Parents of a child who is learning to walk, at about 9 to 24 months, want something steady to push. Parents of a younger baby want something to lie under, reach into and kick. We want one product for both: a baby push walker that also serves as a play gym, with hanging toys, a mirror, beads to slide along the sides and a kick piano. As a gym it must stand still. As a walker it must roll freely for a confident child and more slowly for a beginner. Parents put it together by hand, and take it apart again to store it.

The maker is a toy moulder with its own assembly line. Its moulds open and shut, with side slides at most, and none turns a core. Line workers have powered screwdrivers but no skilled trade.

| Need | Target or limit |
|---|---|
| Volume | 100,000 a year |
| Factory cost | 11 euros at most, without mat |
| Size | at most 480 long, 510 wide, 440 high (mm) |
| Mass, without mat | at most 2.0 kg |
| Room for the baby's trunk | at least 300 mm between the sides |
| Child leaning on the handle | 120 N down; no yield, no tipping |
| Pull on any toy or bead run | 90 N (EN 71-1) |
| Kick on a piano key | 100 N |
| Parked on a smooth floor | stays put against a 20 N push |
| Gap between wheel and frame | at most 5 mm |
| Small parts | nothing that comes off by hand fits the 31.7 mm cylinder |
| Teethers | pass the 30 mm deep templates of EN 71-1 |
| Power | AA cells, up to 14.5 x 50.5 mm, behind a door that needs a tool |
| Mat | our existing one, with four straps 15 x 2 mm |

**Design reasoning**

**Where a leaning child's weight goes**

The worst frame load is 120 N down on the grip, or 60 N a side; at one end of the grip, nearly all 120 N falls on one side. The grip must lie between the axles, so that a downward push lifts neither end. I set the axles 314 mm apart and bow the grip up and back from the line joining its ends. Its middle then lies about 114 mm ahead of the rear axle and 200 mm behind the front one.

Two moments follow:

- The grip is 31 mm behind its end axis: 120 N x 31 mm = 3.7 N·m of twist in the handle.
- Each upright stands over a front wheel: 60 N x 200 mm = 12 N·m at its foot, or up to 120 N x 169 mm = 20 N·m with the load at one end of the grip.

**Sides that come apart but do not splay**

| Choice | Alternative | Why it loses | Chosen |
|---|---|---|---|
| Sides | 18 mm plywood | 65,000 mm² x 18 mm x 0.65 g/cm³ = 0.76 kg a side: 1.5 of the 2.0 kg is gone before wheels, handle and piano; each edge also needs routing and sanding | hollow moulded half shells |
| Low tie | a crossbar, with the piano hung on it | another moulding and two more joints across the same 272 mm | the piano is the tie |
| Parking | a lever brake on a wheel | on or off, with no drag for a beginner | a screw that squeezes a sponge washer, helped by suction feet (not in the model yet) |
| Handle joint | round ends, clamped | 3.7 N·m rests on friction alone | hexagon ends in sockets |

The treads run about 68 mm outboard of the handle's sockets, so 60 N a side tries to roll each side over with 4.1 N·m, and a load at one end of the grip rolls its side with up to 8.2 N·m. The piano resists this with a closed box at each end, 64 x 37 mm, that goes 30 mm into the upright with 0.15 mm of play a side. A sprung tongue latches each end and lets go when pressed, so parents need no tool.

Each upright laps the inner face of its rail. An oblong key, 36 x 68 mm and 8 mm deep, sits in a pocket of the rail, and four screws round it clamp the joint. If the screws carried all 20 N·m they would each take 20,000 / (4 x 31) = 161 N.

**A thread that an open-and-shut mould can make**

Parents remove two knobs to pull the sides off the handle. Their thread is coarse, 14 mm across with a 4 mm pitch, and parts along the screw's axis. The nut is harder, since no core may turn. Three bridges, on alternate sides, carry half turns of thread, and each is formed through the window opposite. One nut serves both knobs and both hub screws. An O-ring under each head holds the setting by friction.

**Wheels that park, drag and run**

The 95 mm wheels turn on 26 mm spigots with 0.4 mm of play. Rear wheels snap over two barbs. A hub screw holds each front wheel and, when home, presses it 1 mm into a 3 mm sponge washer. Turned back 135 degrees, it retreats 1.5 mm: the washer recovers and 0.5 mm of side play is left. There six spring fingers in the spigot stop the screw, to keep a child from winding it out. Within a quarter turn of home the washer still drags, for a beginner; tests must show how much, and that the fingers hold.

**Toys that must hold at 90 N**

Links close round steel pins shut between the handle's shells. A toy's 4 mm bar sits in a hook below, where a pull seats it deeper. To remove it, a parent lifts it 4 mm and springs it through a 3.4 mm throat. The teethers' paws span 64 mm, to stop them in the templates. Bead wires are 6 mm steel, with a rail screw through each leg. The beads' 8.5 mm bores let them pass the bends: the longest needs 8.3 mm.

**A kick that must not reach the board**

Each key turns on a pin. Its far end lands on a post of the piano's back after 3 mm. The switch dome, halfway along, moves only 1.5 mm, so the housing takes the blow and not the board. The mode button does land on the board, which a post of the back supports there. The power slider lies 3 mm below the kicked face. Two AA cells in series give 3 V.

**What each piece is made of**

PP is cheap and light, so it takes the large shells. ABS goes where pieces are welded, glossy or kicked.

| Pieces | Material, process | What the process asks |
|---|---|---|
| Rail, upright and handle shells; nut | PP, injection moulded | even 2.2 mm shell walls, draft, bosses along the pull |
| Knobs, hub screws | ABS, injection moulded | thread across the parting, shank cored by a slide |
| Wheels, teethers, flower, bezel | ABS, moulded and ultrasonically welded | a 0.35 mm ridge to melt |
| Beads, piano shells, keys, button, door | ABS, injection moulded | holes and windows along the pull |
| Treads | TPE, injection moulded | parting at the crown |
| Links | acetal, injection moulded | a flat centre line |
| Bead wires | steel, bent and powder coated | one plane, holes clear of bends |
| Contact domes | silicone, compression moulded | carbon pill laid in the mould |
| Battery contacts | phosphor bronze, stamped and nickel plated | generous bend radii |
| Mirror; friction washers | PET film; sponge, die cut | flat sheet |
| Board | FR4, etched and machine placed | supports near the keys |

Bought: 59 short and 12 long thread-forming screws, eye pins, O-rings, pellets, carbon pills, speaker, switch, cells, and the door's screw, washer and insert.

**From loose shells to a whole walker**

1. Thread the beads, lay each wire in its outer rail shell, close and screw the rail.
2. Screw the upright's outer shell to the rail, lay in the nut, close the upright.
3. Close the handle round its nuts, pins and links.
4. Build the piano face down. Weld the wheels and toys.
5. Join one side, piano, handle and the other side.
6. Fit washers, wheels, knobs and hub screws, then hang the toys.

**How it stands against the brief**

The model that follows does not yet have the changes called for below; the parking feet, wheel gap, knob rings, piano leads and rear axle hold up its release, as do the costing, the tests and the smaller changes.

| Target | Verdict |
|---|---|
| 100,000 a year | not shown: moulds, dies and screwdrivers suit it, but mould and line hours must be worked out; four leads must be soldered, which the line cannot do: they must come ready soldered to the battery contacts and speaker, with bare ends that push into spring clamps on the board, at some extra cost |
| Cost | not costed, which must be done before release; PP shells, the piano as tie, one nut for four screws and no turning cores serve it |
| Size | met: 430 x 459 x 396 mm, 475 long once the rear axle moves, and 462 wide with the hub screws turned back |
| Mass | to be tested: 1.5 kg nominal, about 1.8 kg estimated, which leaves 0.2 kg for the suction feet and longer rails |
| Trunk room | met: 336 mm between the rails; 272 mm at the uprights' feet, where only legs lie |
| 120 N, tipping | met for a downward push: all of the grip lies at least 97 mm inside the axles |
| 120 N, yield | to be tested, at the grip's middle and at one end. As one tube, 34 mm across with a 2.2 mm wall, the grip bears 120 x 272 / 4 / 1,640 mm³ = 5 MPa; if its halves slip, an estimated 15 to 22 against PP's 28 |
| 90 N pulls | to be tested |
| 100 N kick | to be tested; a kick at a key's hinge corner is worst |
| Parked, 20 N | missed: the washers hold an estimated 12 N at each front wheel, but the walker weighs only about 18 N, so its treads slide first; even 2.0 kg would weigh only 19.6 N, so the rails need suction feet that parents press down to park and lift to roll, their hold to be tested and their cost added |
| Wheel gap | missed at one place: at most 4 mm over the rail's flat face, with the wheel tilted in its play, but it flares past 5 at the rounded lower edge; behind the wheels that edge may be rounded by only 0.5 mm, not 11: 4 + 0.5 = 4.5 mm |
| Small parts | missed: a knob comes out by hand, and its O-ring could then be picked off; the ring must become a TPE band moulded onto the knob, at the cost of a second shot, and pass a pull test |
| Teether templates | to be tested: an estimated 26 mm deep at the worst tilt |
| AA cells, door | met: the bay has 14.7 x 52 mm for each cell's 14.5 x 50.5, behind a screwed door |
| Mat straps | met: four slots of about 19 x 3.5 mm; the rail's edge narrows the front two slightly at one end |

Some weak spots stay open. PP creeps, so a weight left hanging on the handle is not covered: the buyer must say what weight to allow for, and for how long. A backward pull tips the walker: with 120 N down, about 120 x 114 / 380 = 36 N does it, leaving out its own weight. A child pulling up to stand could do that, so this cannot stay: the rear axle must go back 45 mm, for a walker 475 mm long and 120 x 159 / 380 = 50 N, and a pull-up test must show if that is enough. The mat loops are only 3 mm thick, the treads are stretched by just 1.4 %, the rear spigots' legs are stiff to snap, finger room at the cells is tight, and the piano is not sealed against spills. Before release the loops and treads need pull tests, and thicker loops or tighter treads if they fail; the legs must be slimmer, the cells need a lifting ribbon, and the buyer must say if spills call for a seal.

design.py (build123d, millimetres) builds the pieces and their assembly, and ends with product, the parts list, where each made piece names the folder of its shop programs. Its other words: bodies: what moves as one, the first standing still; joins: how the copies of a body hold; joints: a tree, each at 0 in the pose drawn; after: joints that move first; holds_by: the pair that keeps a setting, or hand, or load; flexible: thin and springy; rattles: tumbles in a closed room; stops: copies that meet at the end of a range; rolls: how it runs on the floor; springs: their two ends; cables: drawn only; order: each copy with the way it comes from, and how far; show: about six seconds of the product at work; comes_out: pulls right out; slack: loose by nature, but captive; along: threaded on before the wire is fixed; in_place: wound, tied or threaded where it sits; limbs: a latch, tab or flap that bends as part of its piece; carries: the load of its use; yearly: how many are made in a year; spec: the ratings, loads, sizes and flows of such a product. Part 1 of 2:

FILE: design.py
"""Baby push walker with bead wires, hanging toys and a kick piano. The front is toward +x."""
from functools import cache
from math import atan2, cos, degrees, radians, sin, sqrt, tan

from build123d import *


# All shells: drafts, wall, ribs, lip, and the play of moulded fits
DRAFT, CORE_DRAFT, WALL, RIB, RIB_L, RIB_H, LIP_H, PLAY = 1.5, 0.6, 2.2, 1.4, 100, 11.8, 1.6, 0.2
# Seats of the 2.9 x 9.5 thread-forming screws
SCREW_D, SCREW_L, PILOT_D, CLEAR_D, BOSS_D, WELL_D, WELL_FLOOR = 2.9, 9.5, 2.2, 3.2, 6.2, 6.4, 2
# Ultrasonic welds: the energy director, and the pins that locate the halves
WELD_W, WELD_H, WELD_PIN, WELD_PLAY, WELD_PIN_L = 0.6, 0.35, 2, 0.05, 1.8
WELD_HOLE_L = WELD_PIN_L + WELD_H + 0.25  # the pins stay off the floor when the weld has closed

# Bead wires and beads
WIRE_D, WIRE_X, WIRE_SPAN, WIRE_BEND, WIRE_DIP, WIRE_WAVE = 6, -26.5, 129, 24, 60, (150.5, 127.5, 135)
WIRE_LEGS = (WIRE_X - WIRE_SPAN / 2, WIRE_X + WIRE_SPAN / 2)
WIRE_SCREW_Z, LONG_SCREW_L, WIRE_FLOOR = 81, 16, WIRE_D / 2 + WELL_FLOOR
WIRE_SUNK, WIRE_HOLE, BEAD_BORE = 28, 3.5, 8.5  # a screw of the rail passes through each leg
PLANET_H, ROCKET_H, SAUCER_H, BEAD_BELLY, BRIM_Z, PLANET_REST = 13, 19, 15, 7, 4, {-1: 16, 1: 27}

# Rails. An outline is a list of corners (x, height, radius)
SHELL_H, RAIL_Y, RAIL_EDGE, WAIST_Z, RELIEF, RELIEF_SLOPE = 16, 184, 11, 96, 0.8, 30
RAIL = [(-215, 7, 38), (-130, 7, 50), (-95, 24, 70), (100, 24, 70), (140, 7, 50), (215, 7, 44),
        (215, 133, 60), (64, WAIST_Z, 120), (-106, WAIST_Z, 70), (-215, 128, 57)]
RAIL_LEAVES = [(-78, 56, 20, 225), (-7, 66, 13.5, 135), (-38, 42, 9, 45), (31, 65, 7.5, 45)]
RAIL_STRIPES = [(78, 98, 68), (104, 120, 68), (52, 120, 58.5)]  # from, to, height
MAT_LOOPS = [(-96, 20, 15), (96, 22, -11)]
WIRE_SCREWS = [(x, WIRE_SCREW_Z) for x in WIRE_LEGS]
RAIL_SCREWS = [(-200, 47), (-157, 97), (-131, 27), (-2, 37)]
RAIL_SCREWS += [(122, 32), (124, 94), (200, 60)]
RAIL_RIBS = [(x, 60, 90) for x in (*WIRE_LEGS, WIRE_X, 100)]  # two of them back the wire's legs

# Wheels
AXLE_X, WHEEL_D, WHEEL_GAP, SPIGOT_D, SLIT, BARB, BARB_W = 157, 95, 1.5, 26, 5, 0.9, 10
AXLE_Z, WHEEL_Y = WHEEL_D / 2, RAIL_Y + SHELL_H + WHEEL_GAP
RIM_R, DOME_R, DOME_Z = 45, 14, 13
HUB_L, HUB_NOSE_R, SEAT_R, FLANGE_T, WHEEL_WALL, TREAD_STRETCH = 19, 14.5, 43.8, 2.4, 2, 0.6
HUB_SEAT = SHELL_H + WHEEL_GAP + HUB_L
SPIGOT_END = HUB_SEAT + 0.5
DRAG_D, DRAG_BORE, DRAG_T, DRAG_SQUEEZE = 38, 27, 3, 1  # the hub screw presses each front wheel so far into a sponge washer
DRAG_FLOOR = SHELL_H + WHEEL_GAP + DRAG_SQUEEZE - DRAG_T

# Uprights
UPRIGHT_Y, UPRIGHT_EDGE, KNOB_X, KNOB_Z = RAIL_Y - 2 * SHELL_H, 7.5, -12, 361.5
UPRIGHT = [(117, 18, 38), (201, 18, 38), (181.5, 220.5, 60), (23.5, 378.5, 60), (-28.5, 397.5, 27),
           (-48, 345, 27), (7.5, 324.5, 30), (117, 203, 45)]
BAND = [(137, 166, 14), (169, 166, 14), (169, 214, 45), (23, 351, 6), (11, 341, 6), (128, 211, 50)]
MEDALLION, MEDALLION_D = (154, 138), 41
BAND_LEAVES = [(47, 316, 4.5), (68, 294, 5.5), (90, 271, 6.5), (114, 244, 7), (138, 216, 7.5), (153, 180, 8.5)]
UPRIGHT_SCREWS = [(22, 340), (64, 296), (110, 248), (165, 207), (129, 168), (129, 72), (185, 72)]  # all clear of the piano's ends
UPRIGHT_RIBS = [(44, 322, 45), (88, 274, 45), (134, 226, 45), (150, 188, 0)]
SOCKET_RIBS = [(150, z, 0) for z in (120, 150)]  # brace the piano's socket
TENON_W, TENON_L, TENON_H = 36, 68, 8  # the foot's key in the rail
FOOT_SPAN, FOOT_ROWS, FOOT_SEAT = 51, (50, 86), 12  # four screws draw the foot against the rail
FOOT_SCREWS = [(AXLE_X + side * FOOT_SPAN / 2, z) for side in (-1, 1) for z in FOOT_ROWS]
FOOT_RIBS = [(AXLE_X + side * (FOOT_SPAN + RIB_L) / 2, z, 0) for side in (-1, 1) for z in FOOT_ROWS]

# Handle, drawn along X and bowed toward Y
HANDLE_D, HEX_AF, HEX_L, HANDLE_TILT = 34, 35, 18, 30
BOW = [(118, 0, 25), (74, 31, 90), (0, 37, 400)]  # corners of its centre line, from an end to the middle
SOCKET_DEPTH, HANDLE_SCREWS = 10, (-102, -76, -28, 28, 76, 102)
HANDLE_END = UPRIGHT_Y - SHELL_H + SOCKET_DEPTH
EYES = {-104: 32, -66: 28, 0: 28, 66: 28, 104: 32}  # place: reach
EYE_W, EYE_BAR, EYE_PIN_L = 13, 4, 28  # each bar is an ISO 2338 pin
CHEEK_W, CHEEK_H, CHEEK_SCREW = 10, 10, 7  # a screw so far beyond the pin shuts each cheek

# Thumb screws and their nuts; a grip runs from the head to the nut
HEAD_D, HEAD_T, FINGER_RIB_H, KNOB_SINK, KNOB_TURN = 33, 2.6, 6.4, 3, 10
THREAD_D, PITCH, THREAD_DEPTH, THREAD_PLAY, THREAD_NIP = 14, 4, 1.4, 0.3, 0.04  # nip: how far the tightened flanks press
SHANK_BORE, DISH_ANGLE = 8, 4  # the head's underside is a cone, and bears all over a dished seat
NUT_AF, NUT_H, NUT_TURNS, NUT_RELIEF, NUT_BRIDGE = 21, 33, 8, 2, 14
NUT_RIDGES = (-3.5, -2.5, -1, 0, 1, 2.5, 3.5)  # half turns of thread, in pitches from the nut's middle
RING_D, RING_CORD, RING_Z, GLAND_D, GLAND_W, LOCK_L = 10, 2.5, -3.8, 10.6, 3, 6.5  # an O-ring 10 x 2.5 locks each by friction
# A hub screw is captive: a catch of spring fingers in the rail snaps into its neck, and stops it BACK_OFF degrees from home
BACK_OFF, CATCH_L, CATCH_T, CATCH_BARB, CATCH_SLIT, CATCH_FINGERS = 135, 15, 1.5, 0.8, 1.5, 6
CATCH_R, CATCH_END = THREAD_D / 2 - CATCH_BARB, HUB_SEAT - LOCK_L - CATCH_L
KNOB_GRIP = 2 * SHELL_H - KNOB_SINK - SOCKET_DEPTH + WALL + 0.1
HUB_GRIP = HUB_SEAT + SHELL_H - TENON_H + WALL

TOY_SWINGS, TOY_YAWS, LINK_DROPS = (4, 2, 0, 3, 0), (-12, 0, -41, -10, 0), (1.7, 1.7, 1, 1.7, 1.7)
LINK_D, LINK_W, LINK_EDGE, LINK_L, LINK_R = 3.5, 4, 1.2, 51.5, 7.25
LOOP = [(0, -52, 2.5), (LINK_R, -22, 20), (LINK_R, LINK_R, 7), (-LINK_R, LINK_R, 7), (-LINK_R, -22, 20)]
TOY_BAR, HOOK_W, HOOK_RISE, HOOK_THROAT = 4, 7, 4, 3.4  # a toy is lifted by the rise and sprung through the throat
HOOK_R = (TOY_BAR + LINK_D) / 2 + PLAY
TOY_WALL, TOY_HEAD_R, TOY_HEAD_H, TOY_HEAD_Y, TOY_BODY_Y, TOY_RING_Y, TOY_RING_R = 1.8, 20, 11, -26, -45.5, -57, 17.5
TOY_RIM_R, TOY_CROWN_R, TOY_EARS, TOY_FEET = 8, 33.5, [(-20, -11), (20, -11)], [(-8, -76), (8, -76)]
TOY_EYE_W, TOY_EYE_Y = 13.5, 6
PAW_SPAN, PAW_L = 64, 21
FLOWER_H, FLOWER_EDGE, BEZEL_D, BEZEL_W, MIRROR_TILT = 6, 4, 80, 7, 24
FLOWER = [(r * sin(radians(-30 * i)), r * cos(radians(30 * i)), corner) for i, (r, corner) in enumerate([(60, 20), (41, 4)] * 6)]
PELLET_D, MIRROR_D, MIRROR_T, BEZEL_PINS_R, STAPLE_Y, STAPLE_Z = 5, 70, 0.5, 37.5, 36, -10
STAPLE_W, STAPLE_GAP, BRACE_T, BRACE_H, BRACES = 20, 12, 1.6, 12.5, {0: 70, 65: 30}  # ribs from each leg of the staple, angle: length

# Piano, drawn along X with its keys toward Z
PIANO_X, PIANO_Z, PIANO_L, PIANO_W, FRONT_H, BACK_H, PIANO_EDGE = 154, 125, 270, 140, 15, 22, 6
# Its end stubs are closed boxes that pass through the uprights to their outer walls
STUB_Y, STUB_W, STUB_END, STUB_PLAY, COLLAR_L = 10, 64, UPRIGHT_Y + SHELL_H - WALL - PLAY, 0.15, 8
PIANO_END = [(PIANO_L / 2, -PIANO_W / 2, 22), (PIANO_L / 2, STUB_Y - STUB_W / 2, 1), (STUB_END, STUB_Y - STUB_W / 2, 8),
             (STUB_END, STUB_Y + STUB_W / 2, 8), (PIANO_L / 2, STUB_Y + STUB_W / 2, 1), (PIANO_L / 2, PIANO_W / 2, 22)]
PIANO_OUTLINE = PIANO_END + [(-x, y, radius) for x, y, radius in PIANO_END[::-1]]
PIANO_SCREWS = [(x, y) for x in (-118, 118) for y in (-57, 57)] + [(-58, 57), (58, 57), (0, -58)]
PIANO_SCREWS += [(x, STUB_Y + y) for x in (-150, 150) for y in (-20, 20)]
TONGUE_ROOT, TONGUE_TIP, TONGUE_W, TONGUE_SLIT, TONGUE_PAD, TONGUE_TRAVEL, LATCH = 115, 150, 20, 1.5, 129, 2, 1.2
KEY_PITCH, KEY_W, KEY_L, KEY_H, KEY_PIN, KEY_TRAVEL = 48, 38, 64, 9.5, 4, 3
KEY_XS, FORK_XS = [KEY_PITCH * (i - 1.5) for i in range(4)], [KEY_PITCH * (i - 2) for i in range(5)]
CEILING = FRONT_H - WALL
HINGE_Y, HINGE_Z, KEY_Y, TAB_Y = 13, CEILING - WALL, -KEY_L / 2 - 4, -KEY_L - 8
BOARD_Y, BOARD_L, BOARD_W, BOARD_T, BOARD_SCREWS = -23, 252, 28, 1.6, (-98, -48, 48, 98)
BUTTON_X, BUTTON_D, BUTTON_FLANGE, SWITCH_X, SWITCH_PITCH, SWITCH_TRAVEL, LEAD_D = 115, 19, 2, -114, 3, 3, 1
RECESS_L, RECESS_W, RECESS_FLOOR, SLIDER_TOP = 17, 14, 9.5, 12  # the switch lies sunk, out of a heel's reach
DOME_XS, DOME_H, DOME_PRELOAD, PILL_GAP, BUTTON_TRAVEL = [*KEY_XS, BUTTON_X], 5, 0.3, 1.3, 1.5
PEG_D, PEG_HOLE, PEG_SPAN, PEG_TAIL_D, PEG_TAIL_L, PILL_D, PILL_T = 2, 1.7, 12, 1.3, 6, 4, 0.6
BATTERY_LEADS, SPEAKER_LEADS = [(-40, 10), (-35, 10)], [(35, 10), (40, 10)]
SPEAKER_Y, SPEAKER_D, SPEAKER_H = 42, 36, 5
# Battery bay for two IEC R6 (AA) cells, its contacts and its door
CELL_D, CELL_L, CELL_PITCH, BAY_Y, BAY_W, BAY_FLOOR = 14.3, 50.3, 15.2, 41, 31, 5
STRIP_T, CONTACT_W, CONTACT_H, TAIL_W, TAIL_L, PRONG_W, PRONG_ROOT = 0.3, 12, 13, 4, 6, 1.3, 9.5
LEAF_W, LEAF_L, LEAF_R, LEAF_BEND, LEAF_PRESS = 6, 8, 0.9, 160, 1  # it still presses on the shortest cell, 49.2 long
STOP_X, STOP_T, STOP_H = 26, 1.6, 6.5  # a rib behind the leaves' tips stops a cell that is pushed or thrown against them
TAIL = [(TAIL_W / 2 + PRONG_W, 0), (TAIL_W / 2 + PRONG_W, PRONG_ROOT), (TAIL_W / 2, PRONG_ROOT), (TAIL_W / 2, -WALL - PLAY),
        (TAIL_W / 2 + 0.5, -WALL - PLAY), (TAIL_W / 2 - 0.2, -TAIL_L), (TAIL_W / 2 - PRONG_W, -TAIL_L), (TAIL_W / 2 - PRONG_W, PRONG_ROOT)]
CONTACT_X = CELL_L / 2 - LEAF_PRESS + (LEAF_R + STRIP_T) * (1 - cos(radians(LEAF_BEND))) + LEAF_L * sin(radians(LEAF_BEND))
DOOR_L, DOOR_W, DOOR_T, DOOR_X, DOOR_SCREW_X, DOOR_TAB_W = 80, 36, 2.3, 2.5, 37.5, 12
DOOR_SCREW_D, DOOR_SCREW_L, INSERT_D, INSERT_L, WASHER_D, WASHER_T = 3, 8, 4, 5, 6, 0.5  # M3 in a brass insert
DOOR_Z, DOOR_HINGE_X = BACK_H - DOOR_T, DOOR_X - DOOR_L / 2

CUT, COMMON = Mode.SUBTRACT, Mode.INTERSECT
STANDING = (Align.CENTER, Align.CENTER, Align.MIN)
level = Plane.XY.offset


def oblong(length, width, radius, x=0, y=0):
    return [(x + i * length / 2, y + j * width / 2, radius) for i, j in ((-1, -1), (1, -1), (1, 1), (-1, 1))]


def outline(corners, inset=0):
    with BuildSketch() as sketch:
        with BuildLine():
            FilletPolyline([c[:2] for c in corners], radius=[c[2] for c in corners], close=True)
        make_face()
        if inset:
            offset(amount=-inset)
    return sketch.sketch


def pad(corners, root, tip, inset=0, angle=CORE_DRAFT):
    """A drafted block or pocket, with that outline at the height root."""
    with BuildPart() as block:
        extrude(level(root) * outline(corners, inset), tip - root)
        draft(block.faces().sort_by(Axis.Z)[1:-1], Plane((0, 0, root), z_dir=(0, 0, tip - root)), angle)
    return block.part


def pillow(corners, height, edge, inset=0):
    """The round-edged body of a half shell; with an inset, the room in it."""
    with BuildPart() as body:
        add(pad(corners, 0, height - inset, inset, DRAFT))
        fillet(body.faces().sort_by(Axis.Z)[-1].edges(), edge - inset)
    return body.part


def post(d, root, tip, bore=0):
    """A drafted post, sleeve or core pin, d across at the height root."""
    with BuildPart() as pin:
        with BuildSketch(level(root)):
            Circle(d / 2)
            if bore:
                Circle(bore / 2, mode=CUT)
        extrude(amount=tip - root, taper=CORE_DRAFT)
    return pin.part


def leaf(radius, corner):
    """A round leaf with one square corner, which points at that angle."""
    with BuildSketch() as sketch:
        Rectangle(2 * radius, 2 * radius)
        fillet(sketch.vertices().sort_by(Axis((0, 0, 0), (1, 1, 0)))[:3], radius - 0.25)
    return sketch.sketch.rotate(Axis.Z, corner - 45)


def director(seam, z=0, way=-1):
    """The 60 degree ridge that the weld melts down, on strips WELD_W wide."""
    with BuildPart() as ridge:
        extrude(level(z) * seam, way * WELD_H, taper=30)
    return ridge.part


def band(radius):
    with BuildSketch() as ring:
        Circle(radius + WELD_W / 2)
        Circle(radius - WELD_W / 2, mode=CUT)
    return ring.sketch


def with_seats(body, screws, height, wells, floor=WELL_FLOOR):
    """A half shell with its screw wells, or with the bosses that meet them."""
    with BuildPart() as half:
        add(body)
        with Locations(*screws):
            if wells:
                add(post(WELL_D + 2 * RIB, height - WALL / 2, 0))
                add(post(WELL_D, height + 1, floor), mode=CUT)
                Hole(CLEAR_D / 2, height)
            else:
                add(post(BOSS_D, height - WALL / 2, 0))
                add(post(PILOT_D, 0, height - WALL + 0.4), mode=CUT)
    return half.part


def shell(corners, height, edge, screws, wells, ribs=()):
    """A half shell: with wells and a lip, or with bosses and a rebate. Ribs are (x, y, angle)."""
    with BuildPart() as half:
        if ribs:
            with Locations(*[Location((x, y), angle) for x, y, angle in ribs]):
                add(pad(oblong(RIB_L, RIB, 0.3), height - WALL / 2, height - WALL / 2 - RIB_H))
            add(pillow(corners, height, edge, WALL / 3), mode=COMMON)
        add(pillow(corners, height, edge) - pillow(corners, height, edge, WALL))
        if wells:
            extrude(outline(corners, WALL / 2 + 0.1) - outline(corners, WALL), -LIP_H)
        else:
            extrude(outline(corners, WALL / 2 - 0.1), LIP_H + PLAY, mode=CUT)
    return with_seats(half.part, screws, height, wells)


def dish(r):
    """The height of a thumb screw's seat at that radius."""
    return r, (r - SPIGOT_D / 2) * tan(radians(DISH_ANGLE))


def with_lock_collar(body, at, seat):
    """A half shell with the dished seat of a thumb screw's head, and the collar in whose bore the lock ring grips."""
    bore, depth = THREAD_D + 2 * THREAD_PLAY, -dish(THREAD_D / 2)[1]
    with BuildPart() as half:
        add(body)
        with Locations(at):
            add(post(THREAD_D + 4, seat - 1, seat - LOCK_L))
            add(post(bore, seat, seat - LOCK_L - 1), mode=CUT)
        with Locations((*at, seat - 1)):
            Cone(bore / 2 - 0.1, bore / 2 + 0.7, 1, align=STANDING, mode=CUT)
        with Locations((*at, seat - depth)):
            Cone(THREAD_D / 2, SPIGOT_D / 2, depth, align=STANDING, mode=CUT)
    return half.part


def wire_notches():
    """The beds of a bead wire's legs, through the rail's wall, lip, ribs and bosses."""
    with BuildPart() as notches:
        with BuildSketch(Plane.XZ.offset(-WAIST_Z - 1)), Locations(*[(x, -2) for x in WIRE_LEGS]):
            SlotCenterToCenter(4, WIRE_D + PLAY, rotation=90)
        extrude(amount=WIRE_SUNK + 2)
    return notches.part


def rail_shell(wells):
    half = shell(RAIL, SHELL_H, RAIL_EDGE, RAIL_SCREWS, wells, RAIL_RIBS)
    return with_seats(half, WIRE_SCREWS, SHELL_H, wells, WIRE_FLOOR) - wire_notches()


def spigot_cores():
    """The hollows in the legs of the rear spigot, and the windows under their barbs."""
    root = SHELL_H - WALL - 1
    with BuildPart() as cores:
        with BuildSketch(level(root)), Locations((-AXLE_X, AXLE_Z)):
            Circle(SPIGOT_D / 2 - 1.8)
            Rectangle(SLIT + 3.6, SPIGOT_D, mode=CUT)
        extrude(amount=SPIGOT_END + 2 - root, taper=CORE_DRAFT)
        with Locations((-AXLE_X, AXLE_Z)), GridLocations(SPIGOT_D - 3, 0, 2, 1):
            add(pad(oblong(8, BARB_W, 0.5), root, SPIGOT_END))
    return cores.part


def catch_cone(grow=0):
    """The bore of the hub screw's catch, which narrows from the lock collar to the fingers' ends."""
    with BuildPart() as cone, Locations((AXLE_X, AXLE_Z, CATCH_END)):
        Cone(CATCH_R + grow, THREAD_D / 2 + PLAY + grow, CATCH_L, align=STANDING)
    return cone.part


def catch_slits():
    with BuildPart() as slits:
        with Locations((AXLE_X, AXLE_Z)), PolarLocations(THREAD_D / 2, CATCH_FINGERS):
            add(pad(oblong(5, CATCH_SLIT, 0.2), CATCH_END, CATCH_END + CATCH_L))
        add(catch_cone(), mode=CUT)
    return slits.part

@cache
def make_right_rail_outer():
    shoulder = SHELL_H + WHEEL_GAP - 0.1
    with BuildPart() as barbs, Locations((-AXLE_X, AXLE_Z, SPIGOT_END)):
        Cone(SPIGOT_D / 2 + BARB, SPIGOT_D / 2 - 0.6, 3, align=STANDING)
        Box(2 * SPIGOT_D, BARB_W - 1, 10, mode=COMMON)
        Box(SPIGOT_D - 5, SPIGOT_D, 10, mode=CUT)
    with BuildPart() as rail:
        add(rail_shell(wells=False))
        with BuildSketch():  # loops for the mat's straps
            with Locations(*[Location((x, z), angle) for x, z, angle in MAT_LOOPS]):
                add(outline([(-12, -5.5, 2), (12, -5.5, 2), (18, 5, 1), (-18, 5, 1)]))
                add(outline(oblong(19, 3.5, 1, y=-1)), mode=CUT)
            add(outline(RAIL, 0.5), mode=CUT)
        extrude(amount=3)
        with BuildSketch(level(SHELL_H - RELIEF)):  # leaves and stripes in relief
            with BuildLine():
                FilletPolyline((18, 35), (26, 48), (120, 48), radius=20)
                offset(amount=3.2)
            make_face()
            for start, end, z in RAIL_STRIPES:
                with Locations(((start + end) / 2, z)):
                    SlotOverall(end - start, 6.4)
            for x, z, radius, corner in RAIL_LEAVES:
                with Locations((x, z)):
                    add(leaf(radius, corner))
        extrude(amount=2 * RELIEF, taper=RELIEF_SLOPE)
        with BuildSketch(level(SHELL_H + RELIEF)):  # the veins of the two large leaves
            with Locations(RAIL_LEAVES[0][:2]):
                SlotOverall(22, 6, rotation=-42)
            with Locations(RAIL_LEAVES[1][:2]):
                add(leaf(10.5, 135))
                SlotOverall(14, 4, rotation=50, mode=CUT)
        extrude(amount=-RELIEF, taper=RELIEF_SLOPE, mode=CUT)
        with Locations((-AXLE_X, AXLE_Z)):  # shoulder behind the rear wheel
            add(post(SPIGOT_D + 10, SHELL_H, shoulder))
        with Locations((AXLE_X, AXLE_Z)):  # the friction washer's cup, and the front spigot on a sleeve
            add(post(DRAG_D + 6, SHELL_H, shoulder - PLAY))
            add(post(DRAG_D + 2, shoulder, DRAG_FLOOR), mode=CUT)
            add(post(SPIGOT_D, DRAG_FLOOR, HUB_SEAT))
            add(post(SPIGOT_D + 0.4, SHELL_H - 1, 0))
            add(post(SPIGOT_D - 4, 0, HUB_SEAT - WALL), mode=CUT)
        with BuildSketch(level(shoulder)), Locations((-AXLE_X, AXLE_Z)):  # rear spigot, split into two springy legs
            Circle(SPIGOT_D / 2)
            Rectangle(SLIT, SPIGOT_D, mode=CUT)
        extrude(amount=SPIGOT_END + 4 - shoulder, taper=CORE_DRAFT)
        add(barbs.part)
        add(spigot_cores(), mode=CUT)
    fingers = catch_cone(CATCH_T) - catch_cone() - catch_slits()
    return with_lock_collar(rail.part, (AXLE_X, AXLE_Z), HUB_SEAT) + fingers


def tenon(root, tip, grow=0):
    with BuildPart() as key:
        with BuildSketch(level(root)), Locations((AXLE_X, AXLE_Z + (TENON_L - TENON_W) / 2)):
            SlotOverall(TENON_L + 2 * grow, TENON_W + 2 * grow, rotation=90)
        extrude(amount=tip - root, taper=CORE_DRAFT)
    return key.part


@cache
def make_left_rail_inner():
    floor = SHELL_H - TENON_H
    with BuildPart() as rail:
        add(rail_shell(wells=True))
        for z in FOOT_ROWS:  # a pocket for the upright's key, tied to the bosses of its screws
            add(pad(oblong(FOOT_SPAN, RIB, 0.3, AXLE_X, z), SHELL_H - 1, floor - 1))
        add(tenon(SHELL_H - 1, floor - WALL, WALL))
        add(tenon(SHELL_H, floor, PLAY), mode=CUT)
        with Locations((AXLE_X, AXLE_Z)):
            add(post(SPIGOT_D, floor - 1, 0, SPIGOT_D - 4))
            Hole(THREAD_D / 2 + THREAD_PLAY, SHELL_H)
        with Locations(*FOOT_SCREWS):
            add(post(BOSS_D, SHELL_H - 1, 1.5))
            add(post(PILOT_D, SHELL_H, 3), mode=CUT)
    return rail.part


@cache
def make_right_upright_outer():
    nut_seat = SHELL_H + TENON_H - WALL
    with BuildPart() as upright:
        add(shell(UPRIGHT, SHELL_H, UPRIGHT_EDGE, UPRIGHT_SCREWS, False, UPRIGHT_RIBS + SOCKET_RIBS + FOOT_RIBS))
        with BuildSketch(level(SHELL_H)):  # a band of leaves and a toadstool medallion in relief
            add(outline(BAND))
            for x, z, radius in BAND_LEAVES:
                with Locations((x, z)):
                    add(leaf(radius, 45), mode=CUT)
            with Locations(MEDALLION):
                Circle(MEDALLION_D / 2)
                add(outline([(-8, -9, 1), (8, -9, 1), (11, 2, 1.5), (19, 2, 2), (10, 16, 12), (-10, 16, 12), (-19, 2, 2), (-11, 2, 1.5)]), mode=CUT)
            with Locations(MEDALLION), Locations((0, 8)):
                Circle(3)
        extrude(amount=RELIEF, taper=RELIEF_SLOPE)
        with Locations((KNOB_X, KNOB_Z)):  # the knob's recess, and a sleeve under it
            add(post(HEAD_D + 1 + 2 * WALL, SHELL_H - 1, SHELL_H - KNOB_SINK - WALL))
            add(post(SPIGOT_D, SHELL_H - KNOB_SINK - 1, 0, SPIGOT_D - 4))
            add(post(HEAD_D + 1, SHELL_H, SHELL_H - KNOB_SINK), mode=CUT)
        add(tenon(SHELL_H, SHELL_H + TENON_H))  # hollow key with the nut's pocket
        add(tenon(SHELL_H - WALL - 1, nut_seat, -WALL), mode=CUT)
        with BuildSketch(level(nut_seat)), Locations((AXLE_X, AXLE_Z)):
            RegularPolygon(NUT_AF / 2 + 2.1, 6, major_radius=False, rotation=90)
            RegularPolygon(NUT_AF / 2 + PLAY, 6, major_radius=False, rotation=90, mode=CUT)
        extrude(amount=-nut_seat, taper=CORE_DRAFT)
        with Locations((AXLE_X, AXLE_Z)):
            Hole(THREAD_D / 2 + THREAD_PLAY, SHELL_H + TENON_H)
        with Locations(*FOOT_SCREWS):
            add(post(WELL_D + 2 * RIB, SHELL_H - 1, 2))
            add(post(WELL_D, 0, FOOT_SEAT), mode=CUT)
            Hole(CLEAR_D / 2, SHELL_H)
        add(piano_socket(SHELL_H - 1, 0, WALL))  # the far end of the piano's socket
        add(piano_socket(0, SHELL_H - WALL), mode=CUT)
    return with_lock_collar(upright.part, (KNOB_X, KNOB_Z), SHELL_H - KNOB_SINK)


def piano_socket(root, tip, grow=0):
    """The stub goes in with the keys facing either way."""
    thick, wide = FRONT_H + BACK_H + 2 * STUB_PLAY, STUB_W + 2 * STUB_PLAY
    return pad(oblong(thick, wide, PIANO_EDGE - 1, PIANO_X + (BACK_H - FRONT_H) / 2, PIANO_Z + STUB_Y), root, tip, -grow)


@cache
def make_left_upright_inner():
    floor = SHELL_H - SOCKET_DEPTH
    with BuildPart() as upright:
        add(shell(UPRIGHT, SHELL_H, UPRIGHT_EDGE, UPRIGHT_SCREWS, True, UPRIGHT_RIBS))
        for grow, root, tip, mode in ((WALL, SHELL_H - 1.5, floor - WALL, Mode.ADD), (0.3, SHELL_H, floor, CUT)):  # the handle's socket
            with BuildSketch(level(root)), Locations((KNOB_X, KNOB_Z)):
                RegularPolygon(HEX_AF / 2 + grow, 6, major_radius=False)
            extrude(amount=tip - root, taper=CORE_DRAFT, mode=mode)
        with Locations((KNOB_X, KNOB_Z)):
            add(post(SPIGOT_D, floor - 1, 0, SPIGOT_D - 4))
            Hole(THREAD_D / 2 + THREAD_PLAY, SHELL_H)
        with Locations((AXLE_X, AXLE_Z)):  # keeps the nut in its pocket
            add(post(THREAD_D + 5, SHELL_H - 1, NUT_H + WALL + PLAY - SHELL_H - TENON_H, THREAD_D + 1))
        add(piano_socket(SHELL_H - 1, SHELL_H - COLLAR_L, WALL))  # the piano's latch catches behind this collar
        add(piano_socket(SHELL_H, SHELL_H - COLLAR_L), mode=CUT)
    return upright.part


def make_left_rail_outer():
    return mirror(make_right_rail_outer(), Plane.XY)


def make_right_rail_inner():
    return mirror(make_left_rail_inner(), Plane.XY)


def make_left_upright_outer():
    return mirror(make_right_upright_outer(), Plane.XY)


def make_right_upright_inner():
    return mirror(make_left_upright_inner(), Plane.XY)


def handle_path(end):
    with BuildLine() as path:
        corners = [(-x, y, radius) for x, y, radius in BOW] + BOW[-2::-1]
        FilletPolyline((-end, 0), *[c[:2] for c in corners], (end, 0), radius=[c[2] for c in corners])
    return path.wire()


def bow(x):
    """How far the handle's centre line stands off the knobs' axis."""
    return handle_path(HANDLE_END).intersect(Plane.YZ.offset(x))[0].Y


EYE_BARS = [(x, bow(x) - reach) for x, reach in EYES.items()]
HANDLE_BOSSES = [(x, bow(x)) for x in HANDLE_SCREWS]
CHEEK_BOSSES = [(x + side * (EYE_W + CHEEK_W) / 2, y - CHEEK_SCREW) for x, y in EYE_BARS for side in (-1, 1)]


def handle_body(inset):
    """Half of the bowed grip with its hexagon ends; with an inset, the room in it."""
    end = HANDLE_END - HEX_L + 4
    with BuildPart() as body:
        with BuildSketch(), GridLocations(2 * HANDLE_END - HEX_L, 0, 2, 1):
            Rectangle(HEX_L - 2 * inset, HEX_AF - 2 * inset)
        extrude(amount=HEX_AF, taper=CORE_DRAFT)
        with BuildSketch(Plane.YZ):
            Triangle(a=2 * (HEX_AF - 2 * inset), B=30, C=30, align=(Align.CENTER, Align.MIN))
        extrude(amount=HANDLE_END, both=True, mode=COMMON)
        with BuildSketch(Plane.YZ.offset(-end)):
            Circle(HANDLE_D / 2 - inset)
            split(bisect_by=Plane.XZ, keep=Keep.BOTTOM)
        sweep(path=handle_path(end))
    return body.part


def cheek(x, tip, width, radius):
    """An outline from the handle's centre line out to the tip."""
    return oblong(width, bow(x) - tip, radius, x, (bow(x) + tip) / 2)


def cheek_hollows(seat_d):
    """The room in each cheek, from its screw's seat to the grip's wall."""
    with BuildPart() as hollows:
        for x, y in CHEEK_BOSSES:
            add(pad(cheek(x, y + seat_d / 2 + 0.1, CHEEK_W - 2 * WALL, 0.5), 0, CHEEK_H - WALL))
        with BuildSketch(Plane.YZ.offset(-HANDLE_END)):
            Trapezoid(HANDLE_D + 0.4, CHEEK_H, 90 - CORE_DRAFT, rotation=180, align=(Align.CENTER, Align.MAX))
        sweep(path=handle_path(HANDLE_END), mode=CUT)
    return hollows.part


def handle_shell(wells):
    nut_end, lip_end, inside = HANDLE_END - WALL - NUT_H, HANDLE_END - HEX_L - 1, HANDLE_D / 2 - WALL
    with BuildPart() as ribs:  # two hold the nut's flats, the third stands behind it
        for x in (nut_end + NUT_H - 6, nut_end + 8, nut_end - 1.2):
            with GridLocations(2 * x, 0, 2, 1):
                add(pad(oblong(1.8, 2 * HEX_AF, 0.3), HEX_AF / 2 + WALL, 0))
        add(handle_body(WALL / 2), mode=COMMON)
        for side in (-1, 1):
            with BuildSketch(Plane.YZ.offset(side * nut_end)):
                RegularPolygon(NUT_AF / 2 + PLAY, 6, major_radius=False)
            extrude(amount=side * NUT_H, mode=CUT)
    with BuildPart() as half:
        for x, y in CHEEK_BOSSES:  # each eye is a pin, shut in between the shells in two hollow, screwed cheeks
            add(pillow(cheek(x, y - CHEEK_W / 2, CHEEK_W, 4.5), CHEEK_H, 1.2))
        add(cheek_hollows(WELL_D + 2 * RIB if wells else BOSS_D), mode=CUT)
        with Locations(*EYE_BARS):
            Cylinder(EYE_BAR / 2 + 0.05, EYE_PIN_L + PLAY, rotation=(0, 90, 0), mode=CUT)
        add(handle_body(0))
        add(handle_body(WALL), mode=CUT)
        add(ribs.part)
        with GridLocations(2 * HANDLE_END - HEX_L, 0, 2, 1):
            Cylinder(THREAD_D / 2 + THREAD_PLAY, HEX_L + 2, rotation=(0, 90, 0), mode=CUT)
        if wells:
            with BuildSketch(Plane.YZ.offset(PLAY - lip_end)), GridLocations(2 * inside + 1, 0, 2, 1):
                Rectangle(1, LIP_H, align=(Align.CENTER, Align.MAX))
            sweep(path=handle_path(lip_end - PLAY))
        else:
            with BuildSketch(Plane.YZ.offset(-lip_end)):
                Rectangle(2 * (inside + 1 + PLAY), 2 * (LIP_H + PLAY))
            sweep(path=handle_path(lip_end), mode=CUT)
    return with_seats(with_seats(half.part, CHEEK_BOSSES, CHEEK_H, wells), HANDLE_BOSSES, HANDLE_D / 2, wells)


def make_handle_upper():
    return handle_shell(wells=False)


def make_handle_lower():
    return handle_shell(wells=True)


def thread_ridge(angle, play=0):
    """The ridge of the coarse 60 degree thread in a nut, from +X; without play, the groove in a screw."""
    inner, outer = THREAD_D / 2 - THREAD_DEPTH + play, THREAD_D / 2 + 0.6
    flank = [(r, (PITCH / 3 - play / 2) - (THREAD_D / 2 - r) * tan(radians(30))) for r in (inner, outer)]
    with BuildPart() as turn:
        with BuildLine():
            Helix(PITCH, PITCH * angle / 360, THREAD_D / 2)
        with BuildSketch(Plane.XZ):
            Polygon(*[(r, -z) for r, z in flank], *flank[::-1], align=None)
        sweep(is_frenet=True)
    return turn.part


def shank_core(grip, past):
    """The hollow in a thumb screw, carried on past its tip."""
    return post(SHANK_BORE + 2 * past * tan(radians(CORE_DRAFT)), -grip - NUT_H - past, 1)


def thumb_screw(grip, turn):
    """A hollow screw under a round head with a finger rib; when tight, the rib stands at turn from the nut's corners."""
    tip, r, head, rib_top = 0.8 - grip - NUT_H, THREAD_D / 2, HEAD_D / 2, HEAD_T + FINGER_RIB_H
    groove_z = -grip - NUT_H / 2 + THREAD_PLAY / 2 + THREAD_NIP + PITCH * (turn - 90) / 360
    gland = [(r, RING_Z - GLAND_W / 2 - 0.3), (GLAND_D / 2, RING_Z - GLAND_W / 2), (GLAND_D / 2, RING_Z + GLAND_W / 2), (r, RING_Z + GLAND_W / 2 + 0.3)]
    with BuildPart() as screw:
        with BuildSketch(Plane.XZ):
            Polygon((0, tip - 0.4), (r - 1, tip), (r, tip + 1), *gland, dish(r), dish(head), (head, HEAD_T - 0.4),
                    (head - 0.4, HEAD_T), (0, HEAD_T + 0.6), align=None)
        revolve(axis=Axis.Z)
        with BuildSketch(Plane.YZ):  # the rib, arched, with its flanks hollowed against sinking
            with BuildLine():
                FilletPolyline((-4.8, HEAD_T), (-2.5, HEAD_T + 1), (-2, rib_top), (2, rib_top), (2.5, HEAD_T + 1), (4.8, HEAD_T), radius=[2, 1.6, 1.6, 2])
                Polyline((4.8, HEAD_T), (0, HEAD_T - 1), (-4.8, HEAD_T))
            make_face()
        rib = extrude(amount=head, both=True, mode=Mode.PRIVATE)
        with BuildSketch(Plane.XZ) as limit:
            Rectangle(head - 0.8, rib_top + 1, align=Align.MIN)
            fillet(limit.vertices().group_by(Axis.X)[-1].sort_by(Axis.Y)[-1], FINGER_RIB_H)
        add(rib & revolve(axis=Axis.Z, mode=Mode.PRIVATE))
        for k in range(NUT_TURNS + 2):
            with Locations((0, 0, groove_z + (k - NUT_TURNS // 2 - 1) * PITCH)):
                add(thread_ridge(360), mode=CUT)
        add(shank_core(grip, 1), mode=CUT)
    return screw.part


def make_knob():
    return thumb_screw(KNOB_GRIP, KNOB_TURN)


def make_hub_screw():
    r, neck, shoulder = THREAD_D / 2, CATCH_R - PLAY, CATCH_END - HUB_SEAT - PITCH * BACK_OFF / 360
    with BuildPart() as screw:
        add(thumb_screw(HUB_GRIP, 0))
        with BuildSketch(Plane.XZ):  # the neck, whose shoulder meets the ends of the rail's fingers
            Polygon((r + 1, 1 - LOCK_L), (neck, -2 - LOCK_L), (neck, shoulder), (r + 1, shoulder - 0.05), align=None)
        revolve(axis=Axis.Z, mode=CUT)
    return screw.part


def nut_middle():
    """The wedge that holds the nut's middle bridge."""
    lean = NUT_AF * tan(radians(3))
    with BuildPart() as wedge:
        with BuildSketch(Plane.YZ), Locations((0, NUT_H / 2)):
            Polygon(*[(i * NUT_AF, j * (NUT_BRIDGE / 2 - i * lean)) for i, j in ((-1, -1), (1, -1), (1, 1), (-1, 1))], align=None)
        extrude(amount=NUT_AF, both=True)
    return wedge.part


def make_nut():
    """Three bridges carry the thread, on either side in turn, so that it draws through the window opposite"""
    gap = THREAD_D / 2 + 0.8
    with BuildPart() as window:
        with BuildSketch():
            with BuildLine():
                Polyline((0, 0), (gap, 0), (gap + 0.1, 5.5), (NUT_AF, 5.5), (NUT_AF, NUT_AF), (0, NUT_AF))
                mirror(about=Plane.YZ)
            make_face()
        extrude(amount=NUT_H)
    with BuildPart() as nut:
        with BuildSketch() as section:
            RegularPolygon(NUT_AF / 2, 6, major_radius=False)
            fillet(section.vertices(), 4)
            split(bisect_by=Plane.ZX)
        extrude(amount=NUT_H)
        draft(nut.faces().filter_by(Axis.Z), Plane.ZX, CORE_DRAFT)
        mirror(about=Plane.ZX)
        Hole(THREAD_D / 2 + THREAD_PLAY, 2 * NUT_H)
        with Locations(*[Location((0, 0, NUT_H / 2 + PITCH * (k - 0.25)), 360 * k) for k in NUT_RIDGES]):
            add(thread_ridge(180, THREAD_PLAY))
        Box(2 * gap, 2 * NUT_RELIEF, 3 * NUT_H, mode=CUT)  # no thread at the parting, where it would not draw
        add(window.part - nut_middle(), mode=CUT)
        add(mirror(window.part, Plane.ZX, mode=Mode.PRIVATE) & nut_middle(), mode=CUT)
    return nut.part


def make_wheel_cover():
    ring, floor, land = RIM_R - DOME_R, HUB_L - WHEEL_WALL, SEAT_R - WALL
    with BuildPart() as cover:
        with BuildSketch(Plane.XZ):
            with Locations((ring, DOME_Z)):
                Circle(DOME_R)
            with Locations((HUB_NOSE_R + 0.1, floor)):
                Rectangle(7, WHEEL_WALL, align=Align.MIN)
            with Locations((ring, DOME_Z)):
                Circle(DOME_R - WHEEL_WALL, mode=CUT)
            Rectangle(ring, floor, align=Align.MIN, mode=CUT)
            Polygon((land, DOME_Z), (land + 1.6, DOME_Z), (land + 1.6, DOME_Z + 6.5), (land - 0.2, DOME_Z + 6.5), align=None)  # the weld's land
            split(bisect_by=Plane.ZX.offset(DOME_Z))
        revolve(axis=Axis.Z)
    return cover.part


def make_wheel_back():
    bore, floor, inner, land = SPIGOT_D / 2 + PLAY, HUB_L - WHEEL_WALL - WELD_H, SEAT_R - WALL, DOME_Z - WELD_H
    with BuildPart() as back:  # hub, web, the tread's seat, and a nose that locates the cover
        with BuildSketch(Plane.XZ):
            Polygon((bore, 0), (RIM_R, 0), (RIM_R, FLANGE_T), (SEAT_R, FLANGE_T), (SEAT_R - 0.12, land), (inner, land), (inner - 0.2, FLANGE_T),
                    (bore + 2.6, FLANGE_T), (bore + 2.4, floor), (HUB_NOSE_R, floor), (HUB_NOSE_R, HUB_L + dish(HUB_NOSE_R)[1]),
                    (bore - 0.18, HUB_L), align=None)
        revolve(axis=Axis.Z)
        with BuildSketch(level(FLANGE_T)), PolarLocations((bore + SEAT_R) / 2, 6):
            Rectangle(SEAT_R - bore - 2, RIB)
        extrude(amount=8, taper=CORE_DRAFT)
        add(director(band(SEAT_R - WALL / 2), land, 1))
    return back.part


def make_tread():
    with BuildPart() as tread:
        with BuildSketch(Plane.XZ) as band:
            with Locations((SEAT_R - TREAD_STRETCH, FLANGE_T)):  # stretched onto its seat
                Rectangle(WHEEL_D / 2 - SEAT_R + TREAD_STRETCH, DOME_Z - WELD_H - FLANGE_T - 0.1, align=Align.MIN)
            fillet(band.vertices().group_by(Axis.X)[-1], 2)
        revolve(axis=Axis.Z)
    return tread.part


def make_friction_washer():
    with BuildPart() as washer:  # drawn as it stands free, DRAG_SQUEEZE into its wheel
        with BuildSketch():
            Circle(DRAG_D / 2)
            Circle(DRAG_BORE / 2, mode=CUT)
        extrude(amount=DRAG_T)
    return washer.part


def wire_path():
    half, foot = WIRE_SPAN / 2, WAIST_Z - WIRE_SUNK
    with BuildLine() as path:
        FilletPolyline((-half, foot), *zip((-half, 0, half), WIRE_WAVE), (half, foot), radius=[WIRE_BEND, WIRE_DIP, WIRE_BEND])
    return path.wire()


def make_bead_wire():
    with BuildPart() as wire:
        with BuildSketch(Plane.XZ.offset(WIRE_SUNK - WAIST_Z)), Locations((-WIRE_SPAN / 2, 0)):
            Circle(WIRE_D / 2)
        sweep(path=wire_path())
        with Locations((0, WIRE_SCREW_Z)), GridLocations(WIRE_SPAN, 0, 2, 1):
            Hole(WIRE_HOLE / 2, WIRE_D)
    return wire.part

def make_planet_bead():
    with BuildPart() as bead:
        with BuildSketch(Plane.XZ):
            Circle(8.3)
            RectangleRounded(21, 2.6, 0.9)
            Polygon((BEAD_BORE / 2, 0), (4.4, -PLANET_H / 2), (12, -PLANET_H / 2), (12, PLANET_H / 2), (4.4, PLANET_H / 2), align=None, mode=COMMON)
        revolve(axis=Axis.Z)
    return bead.part


def make_rocket_bead():
    with BuildPart() as bead:
        with BuildSketch(Plane.XZ):
            with BuildLine():
                Polyline((5.6, ROCKET_H), (4.5, ROCKET_H), (BEAD_BORE / 2, BEAD_BELLY), (4.5, 0), (6.8, 0))
                TangentArc((7.8, BEAD_BELLY), (6.8, 0), tangent=(0, -1))
                TangentArc((7.8, BEAD_BELLY), (5.6, ROCKET_H), tangent=(0, 1))
            make_face()
        revolve(axis=Axis.Z)
        with PolarLocations(7.75, 4, 45), Locations(Location((0, 0, BEAD_BELLY + 1), (0, -11.5, 0))):  # four facets on its nose
            Box(2, 10, ROCKET_H, align=(Align.MIN, Align.CENTER, Align.MIN), mode=CUT)
    return bead.part


def make_saucer_bead():
    with BuildPart() as bead:
        with BuildSketch(Plane.XZ):
            with BuildLine():
                Polyline((5.8, SAUCER_H), (4.4, SAUCER_H), (BEAD_BORE / 2, BEAD_BELLY), (8, 0), (9.5, 0))
                TangentArc((11.5, BRIM_Z), (9.5, 0), tangent=(0, -1))
                TangentArc((11.5, BRIM_Z), (8.3, 7.5), tangent=(0, 1))
                RadiusArc((8.3, 7.5), (5.8, SAUCER_H), -16)
            make_face()
        revolve(axis=Axis.Z)
        with Locations((0, 0, 6.8)), PolarLocations(9.4, 6, 30):  # studs round its brim
            Sphere(1.3)
    return bead.part


def make_link():
    """A closed loop, captive on the handle's pin, over a snap hook for the toy."""
    neck = HOOK_RISE + HOOK_R
    lip = neck - sqrt((HOOK_THROAT + LINK_D) ** 2 - HOOK_R ** 2)
    with BuildSketch() as loop:
        add(outline(LOOP))
        offset(amount=-LINK_D)
        fillet(loop.vertices().sort_by(Axis.Y)[0], 0.7)
    with BuildSketch() as hook:
        with BuildLine(Pos(0, -LINK_L)):
            Line((HOOK_R, lip), (HOOK_R, 0))
            CenterArc((0, 0), HOOK_R, 0, -180)
            Line((-HOOK_R, 0), (-HOOK_R, HOOK_RISE))
            CenterArc((0, HOOK_RISE), HOOK_R, 180, -90)
            offset(amount=LINK_D / 2)
        make_face()
    with BuildPart() as link:
        for shape, width in ((outline(LOOP) - loop.sketch, LINK_W), (hook.sketch, HOOK_W)):
            with BuildPart() as bar:
                extrude(shape, width / 2, both=True)
                fillet(bar.faces().filter_by(Axis.Z).edges(), LINK_EDGE)
    return link.part


PAWS = [oblong(PAW_L, 16, 5, side * (PAW_SPAN - PAW_L) / 2, TOY_BODY_Y) for side in (-1, 1)]


def teether_body(inset):
    """Half of a teether's head and paws; with an inset, the room in them."""
    with BuildPart() as body:
        with BuildSketch(Plane.XZ.offset(-TOY_HEAD_Y)):
            with BuildLine():
                rim = CenterArc((TOY_HEAD_R - TOY_RIM_R, 0), TOY_RIM_R - inset, 0, degrees(atan2(TOY_CROWN_R - TOY_HEAD_H, TOY_HEAD_R - TOY_RIM_R)))
                crown = TangentArc((0, TOY_HEAD_H - inset), rim @ 1, tangent=(1, 0))
                Polyline(crown @ 0, (0, 0), rim @ 0)
            make_face()
        revolve(axis=Axis((0, TOY_HEAD_Y, 0), (0, 0, 1)))
        for paw in PAWS:
            add(pillow(paw, 7, 4, inset))
    return body.part


def teether_eye(foot):
    with BuildLine() as path:
        FilletPolyline(*[(i * TOY_EYE_W / 2, y) for i, y in ((-1, foot), (-1, TOY_EYE_Y), (1, TOY_EYE_Y), (1, foot))], radius=3)
    return path.wire()


def teether_seams():
    """Unbroken round the pellets' room and each paw; along the eye and the biting ring."""
    with BuildSketch() as seams:
        with Locations((0, TOY_RING_Y)):
            add(band(TOY_RING_R))
        with Locations((0, TOY_BODY_Y - 9)):
            Rectangle(PAW_SPAN, 2 * TOY_RING_R, align=(Align.CENTER, Align.MIN), mode=CUT)
        with Locations((0, TOY_HEAD_Y)):
            add(band(TOY_HEAD_R - TOY_WALL / 2))
        for paw in PAWS:
            add(outline(paw, (TOY_WALL - WELD_W) / 2) - outline(paw, (TOY_WALL + WELD_W) / 2))
        trace(teether_eye(-6), WELD_W)
    return seams.sketch


def teether_shell(face):
    with BuildPart() as half:
        with Locations((0, TOY_RING_Y)):  # the biting ring
            Torus(TOY_RING_R, 3)
        with Locations((0, TOY_BODY_Y - 4)):
            Box(50, 40, 10, align=(Align.CENTER, Align.MIN, Align.CENTER), mode=CUT)
        with Locations(*TOY_FEET):
            Sphere(3.8, rotation=(0, 0, 90))
        with BuildSketch(Plane.XZ.offset(9)), Locations((-TOY_EYE_W / 2, 0)):
            Circle(TOY_BAR / 2)
        sweep(path=teether_eye(-9))
        split(bisect_by=Plane.XY)
        for x, y in TOY_EARS:
            add(pillow(oblong(19, 16, 7.5, x, y), 3.5, 3))
        add(pillow(oblong(30, 13, 3, y=TOY_BODY_Y), 4.4, 2))  # the chest
        add(teether_body(0))
        if face:
            for x, y in ((-7, 2), (7, 2), (0, -4)):
                with Locations((x, TOY_HEAD_Y + y, TOY_HEAD_H - (x * x + y * y) / (2 * TOY_CROWN_R) - 1)):
                    Sphere(2)
        add(teether_body(TOY_WALL), mode=CUT)
        if not face:
            split(bisect_by=level(WELD_H))
            add(director(teether_seams(), WELD_H))
        with Locations(*TOY_EARS, *TOY_FEET):
            if face:
                Hole(WELD_PIN / 2 + WELD_PLAY, WELD_HOLE_L)
            else:
                Cylinder(WELD_PIN / 2, 2 * WELD_PIN_L)
    return half.part


def make_teether_front():
    return teether_shell(face=True)


def make_teether_back():
    return teether_shell(face=False)


def staple_window():
    return pad(oblong(STAPLE_GAP, 7.5, 0.5, y=STAPLE_Y), FLOWER_H + 1, STAPLE_Z)


def brace(length):
    """A round-edged rib that hangs from a wall at z = 0, and falls away toward -Y."""
    with BuildPart() as rib:
        add(pad(oblong(BRACE_T, length, 0.7, y=-length / 2), 0, -BRACE_H))
        split(bisect_by=Plane((0, 0, 0.5 - BRACE_H), z_dir=(0, BRACE_H - 2, length)))
        fillet(rib.faces().sort_by(Axis.Z)[0].edges(), 0.4)
        add(pad(oblong(BRACE_T + TOY_WALL + PLAY, length + TOY_WALL + PLAY, 1, y=-length / 2), 0, 0.5))
        fillet(rib.faces().filter_by(Axis.Z).sort_by(Axis.Z)[0].inner_wires().edges(), TOY_WALL / 2)
    return rib.part


def make_flower():
    with BuildPart() as flower:
        add(pillow(FLOWER, FLOWER_H, FLOWER_EDGE))
        add(pillow(FLOWER, FLOWER_H, FLOWER_EDGE, TOY_WALL), mode=CUT)
        add(pad(oblong(STAPLE_W, 6, 1, y=STAPLE_Y), FLOWER_H - 1, STAPLE_Z))  # the staple that it hangs by
        for angle, length in BRACES.items():  # they lead a pull from the staple's legs into the petals
            with Locations(*[Location((side * (STAPLE_W + STAPLE_GAP) / 4, STAPLE_Y, FLOWER_H - TOY_WALL), side * angle) for side in (-1, 1)]):
                add(brace(length))
        add(staple_window(), mode=CUT)
        with Locations((0, STAPLE_Y, STAPLE_Z)):
            Cylinder(TOY_BAR / 2, 18, rotation=(0, 90, 0))
        with PolarLocations(BEZEL_PINS_R, 3, 30):
            Hole(WELD_PIN / 2 + WELD_PLAY, FLOWER_H)
    return flower.part


def make_bezel():
    with BuildPart() as bezel:
        Torus((BEZEL_D - BEZEL_W) / 2, BEZEL_W / 2)
        split(bisect_by=Plane.XY)
        Hole(MIRROR_D / 2 + PLAY, MIRROR_T)
        with PolarLocations(BEZEL_PINS_R, 3, 30):
            Cylinder(WELD_PIN / 2, 2 * TOY_WALL)
        add(director(band(MIRROR_D / 2 + 1)))
    return bezel.part


def make_mirror():
    with BuildPart() as disc:  # film that comes metallised on the roll
        Cylinder(MIRROR_D / 2, MIRROR_T, align=STANDING)
    return disc.part


def switch_recess(root, tip, grow=0):
    return pad(oblong(RECESS_L, RECESS_W, 4, SWITCH_X, BOARD_Y), root, tip, -grow)


def make_piano_front():
    with BuildPart() as front:
        add(shell(PIANO_OUTLINE, FRONT_H, PIANO_EDGE, PIANO_SCREWS + [(x, BOARD_Y) for x in BOARD_SCREWS], wells=False))
        add(switch_recess(CEILING + 1, RECESS_FLOOR - WALL, WALL))
        add(switch_recess(FRONT_H, RECESS_FLOOR), mode=CUT)
        with Locations((0, STUB_Y)), GridLocations(2 * TONGUE_TIP - 10, 0, 2, 1):  # stop the latches' tongues
            add(post(7, CEILING + 1, WALL + TONGUE_TRAVEL - BACK_H, 4))
        with BuildSketch(level(CEILING + 1)):
            with Locations(*[(x, HINGE_Y) for x in FORK_XS]), GridLocations(0, KEY_PIN + 2.4, 1, 2):  # forks for the keys' pins
                Rectangle(8, 2)
            with Locations((0, SPEAKER_Y)):  # the speaker's seat
                Circle(SPEAKER_D / 2 + 1.8)
                Circle(SPEAKER_D / 2 + PLAY, mode=CUT)
        extrude(amount=-1 - KEY_PIN - 2 * PLAY, taper=CORE_DRAFT)
        with BuildSketch(level(FRONT_H)):
            with Locations(*[(x, HINGE_Y + KEY_Y) for x in KEY_XS]):
                RectangleRounded(KEY_W + 0.8, KEY_L + 1, 6.4)
            with Locations((BUTTON_X, BOARD_Y)):
                Circle(BUTTON_D / 2 + 0.3)
            with Locations((0, SPEAKER_Y)), GridLocations(0, 5, 1, 5):
                SlotOverall(22, 2)
        extrude(amount=-WALL, mode=CUT)
        with BuildSketch(level(RECESS_FLOOR)), Locations((SWITCH_X, BOARD_Y)):
            Rectangle(SWITCH_TRAVEL + 4, 4)
        extrude(amount=-WALL, mode=CUT)
    return front.part


def door_outline(grow=0):
    return oblong(DOOR_L + 2 * grow, DOOR_W + 2 * grow, 3 + grow, DOOR_X, BAY_Y)


def tab_window():
    return pad(oblong(8.4, DOOR_TAB_W + 1, 0.5, DOOR_HINGE_X, BAY_Y), DOOR_Z - 3, BACK_H - WALL)
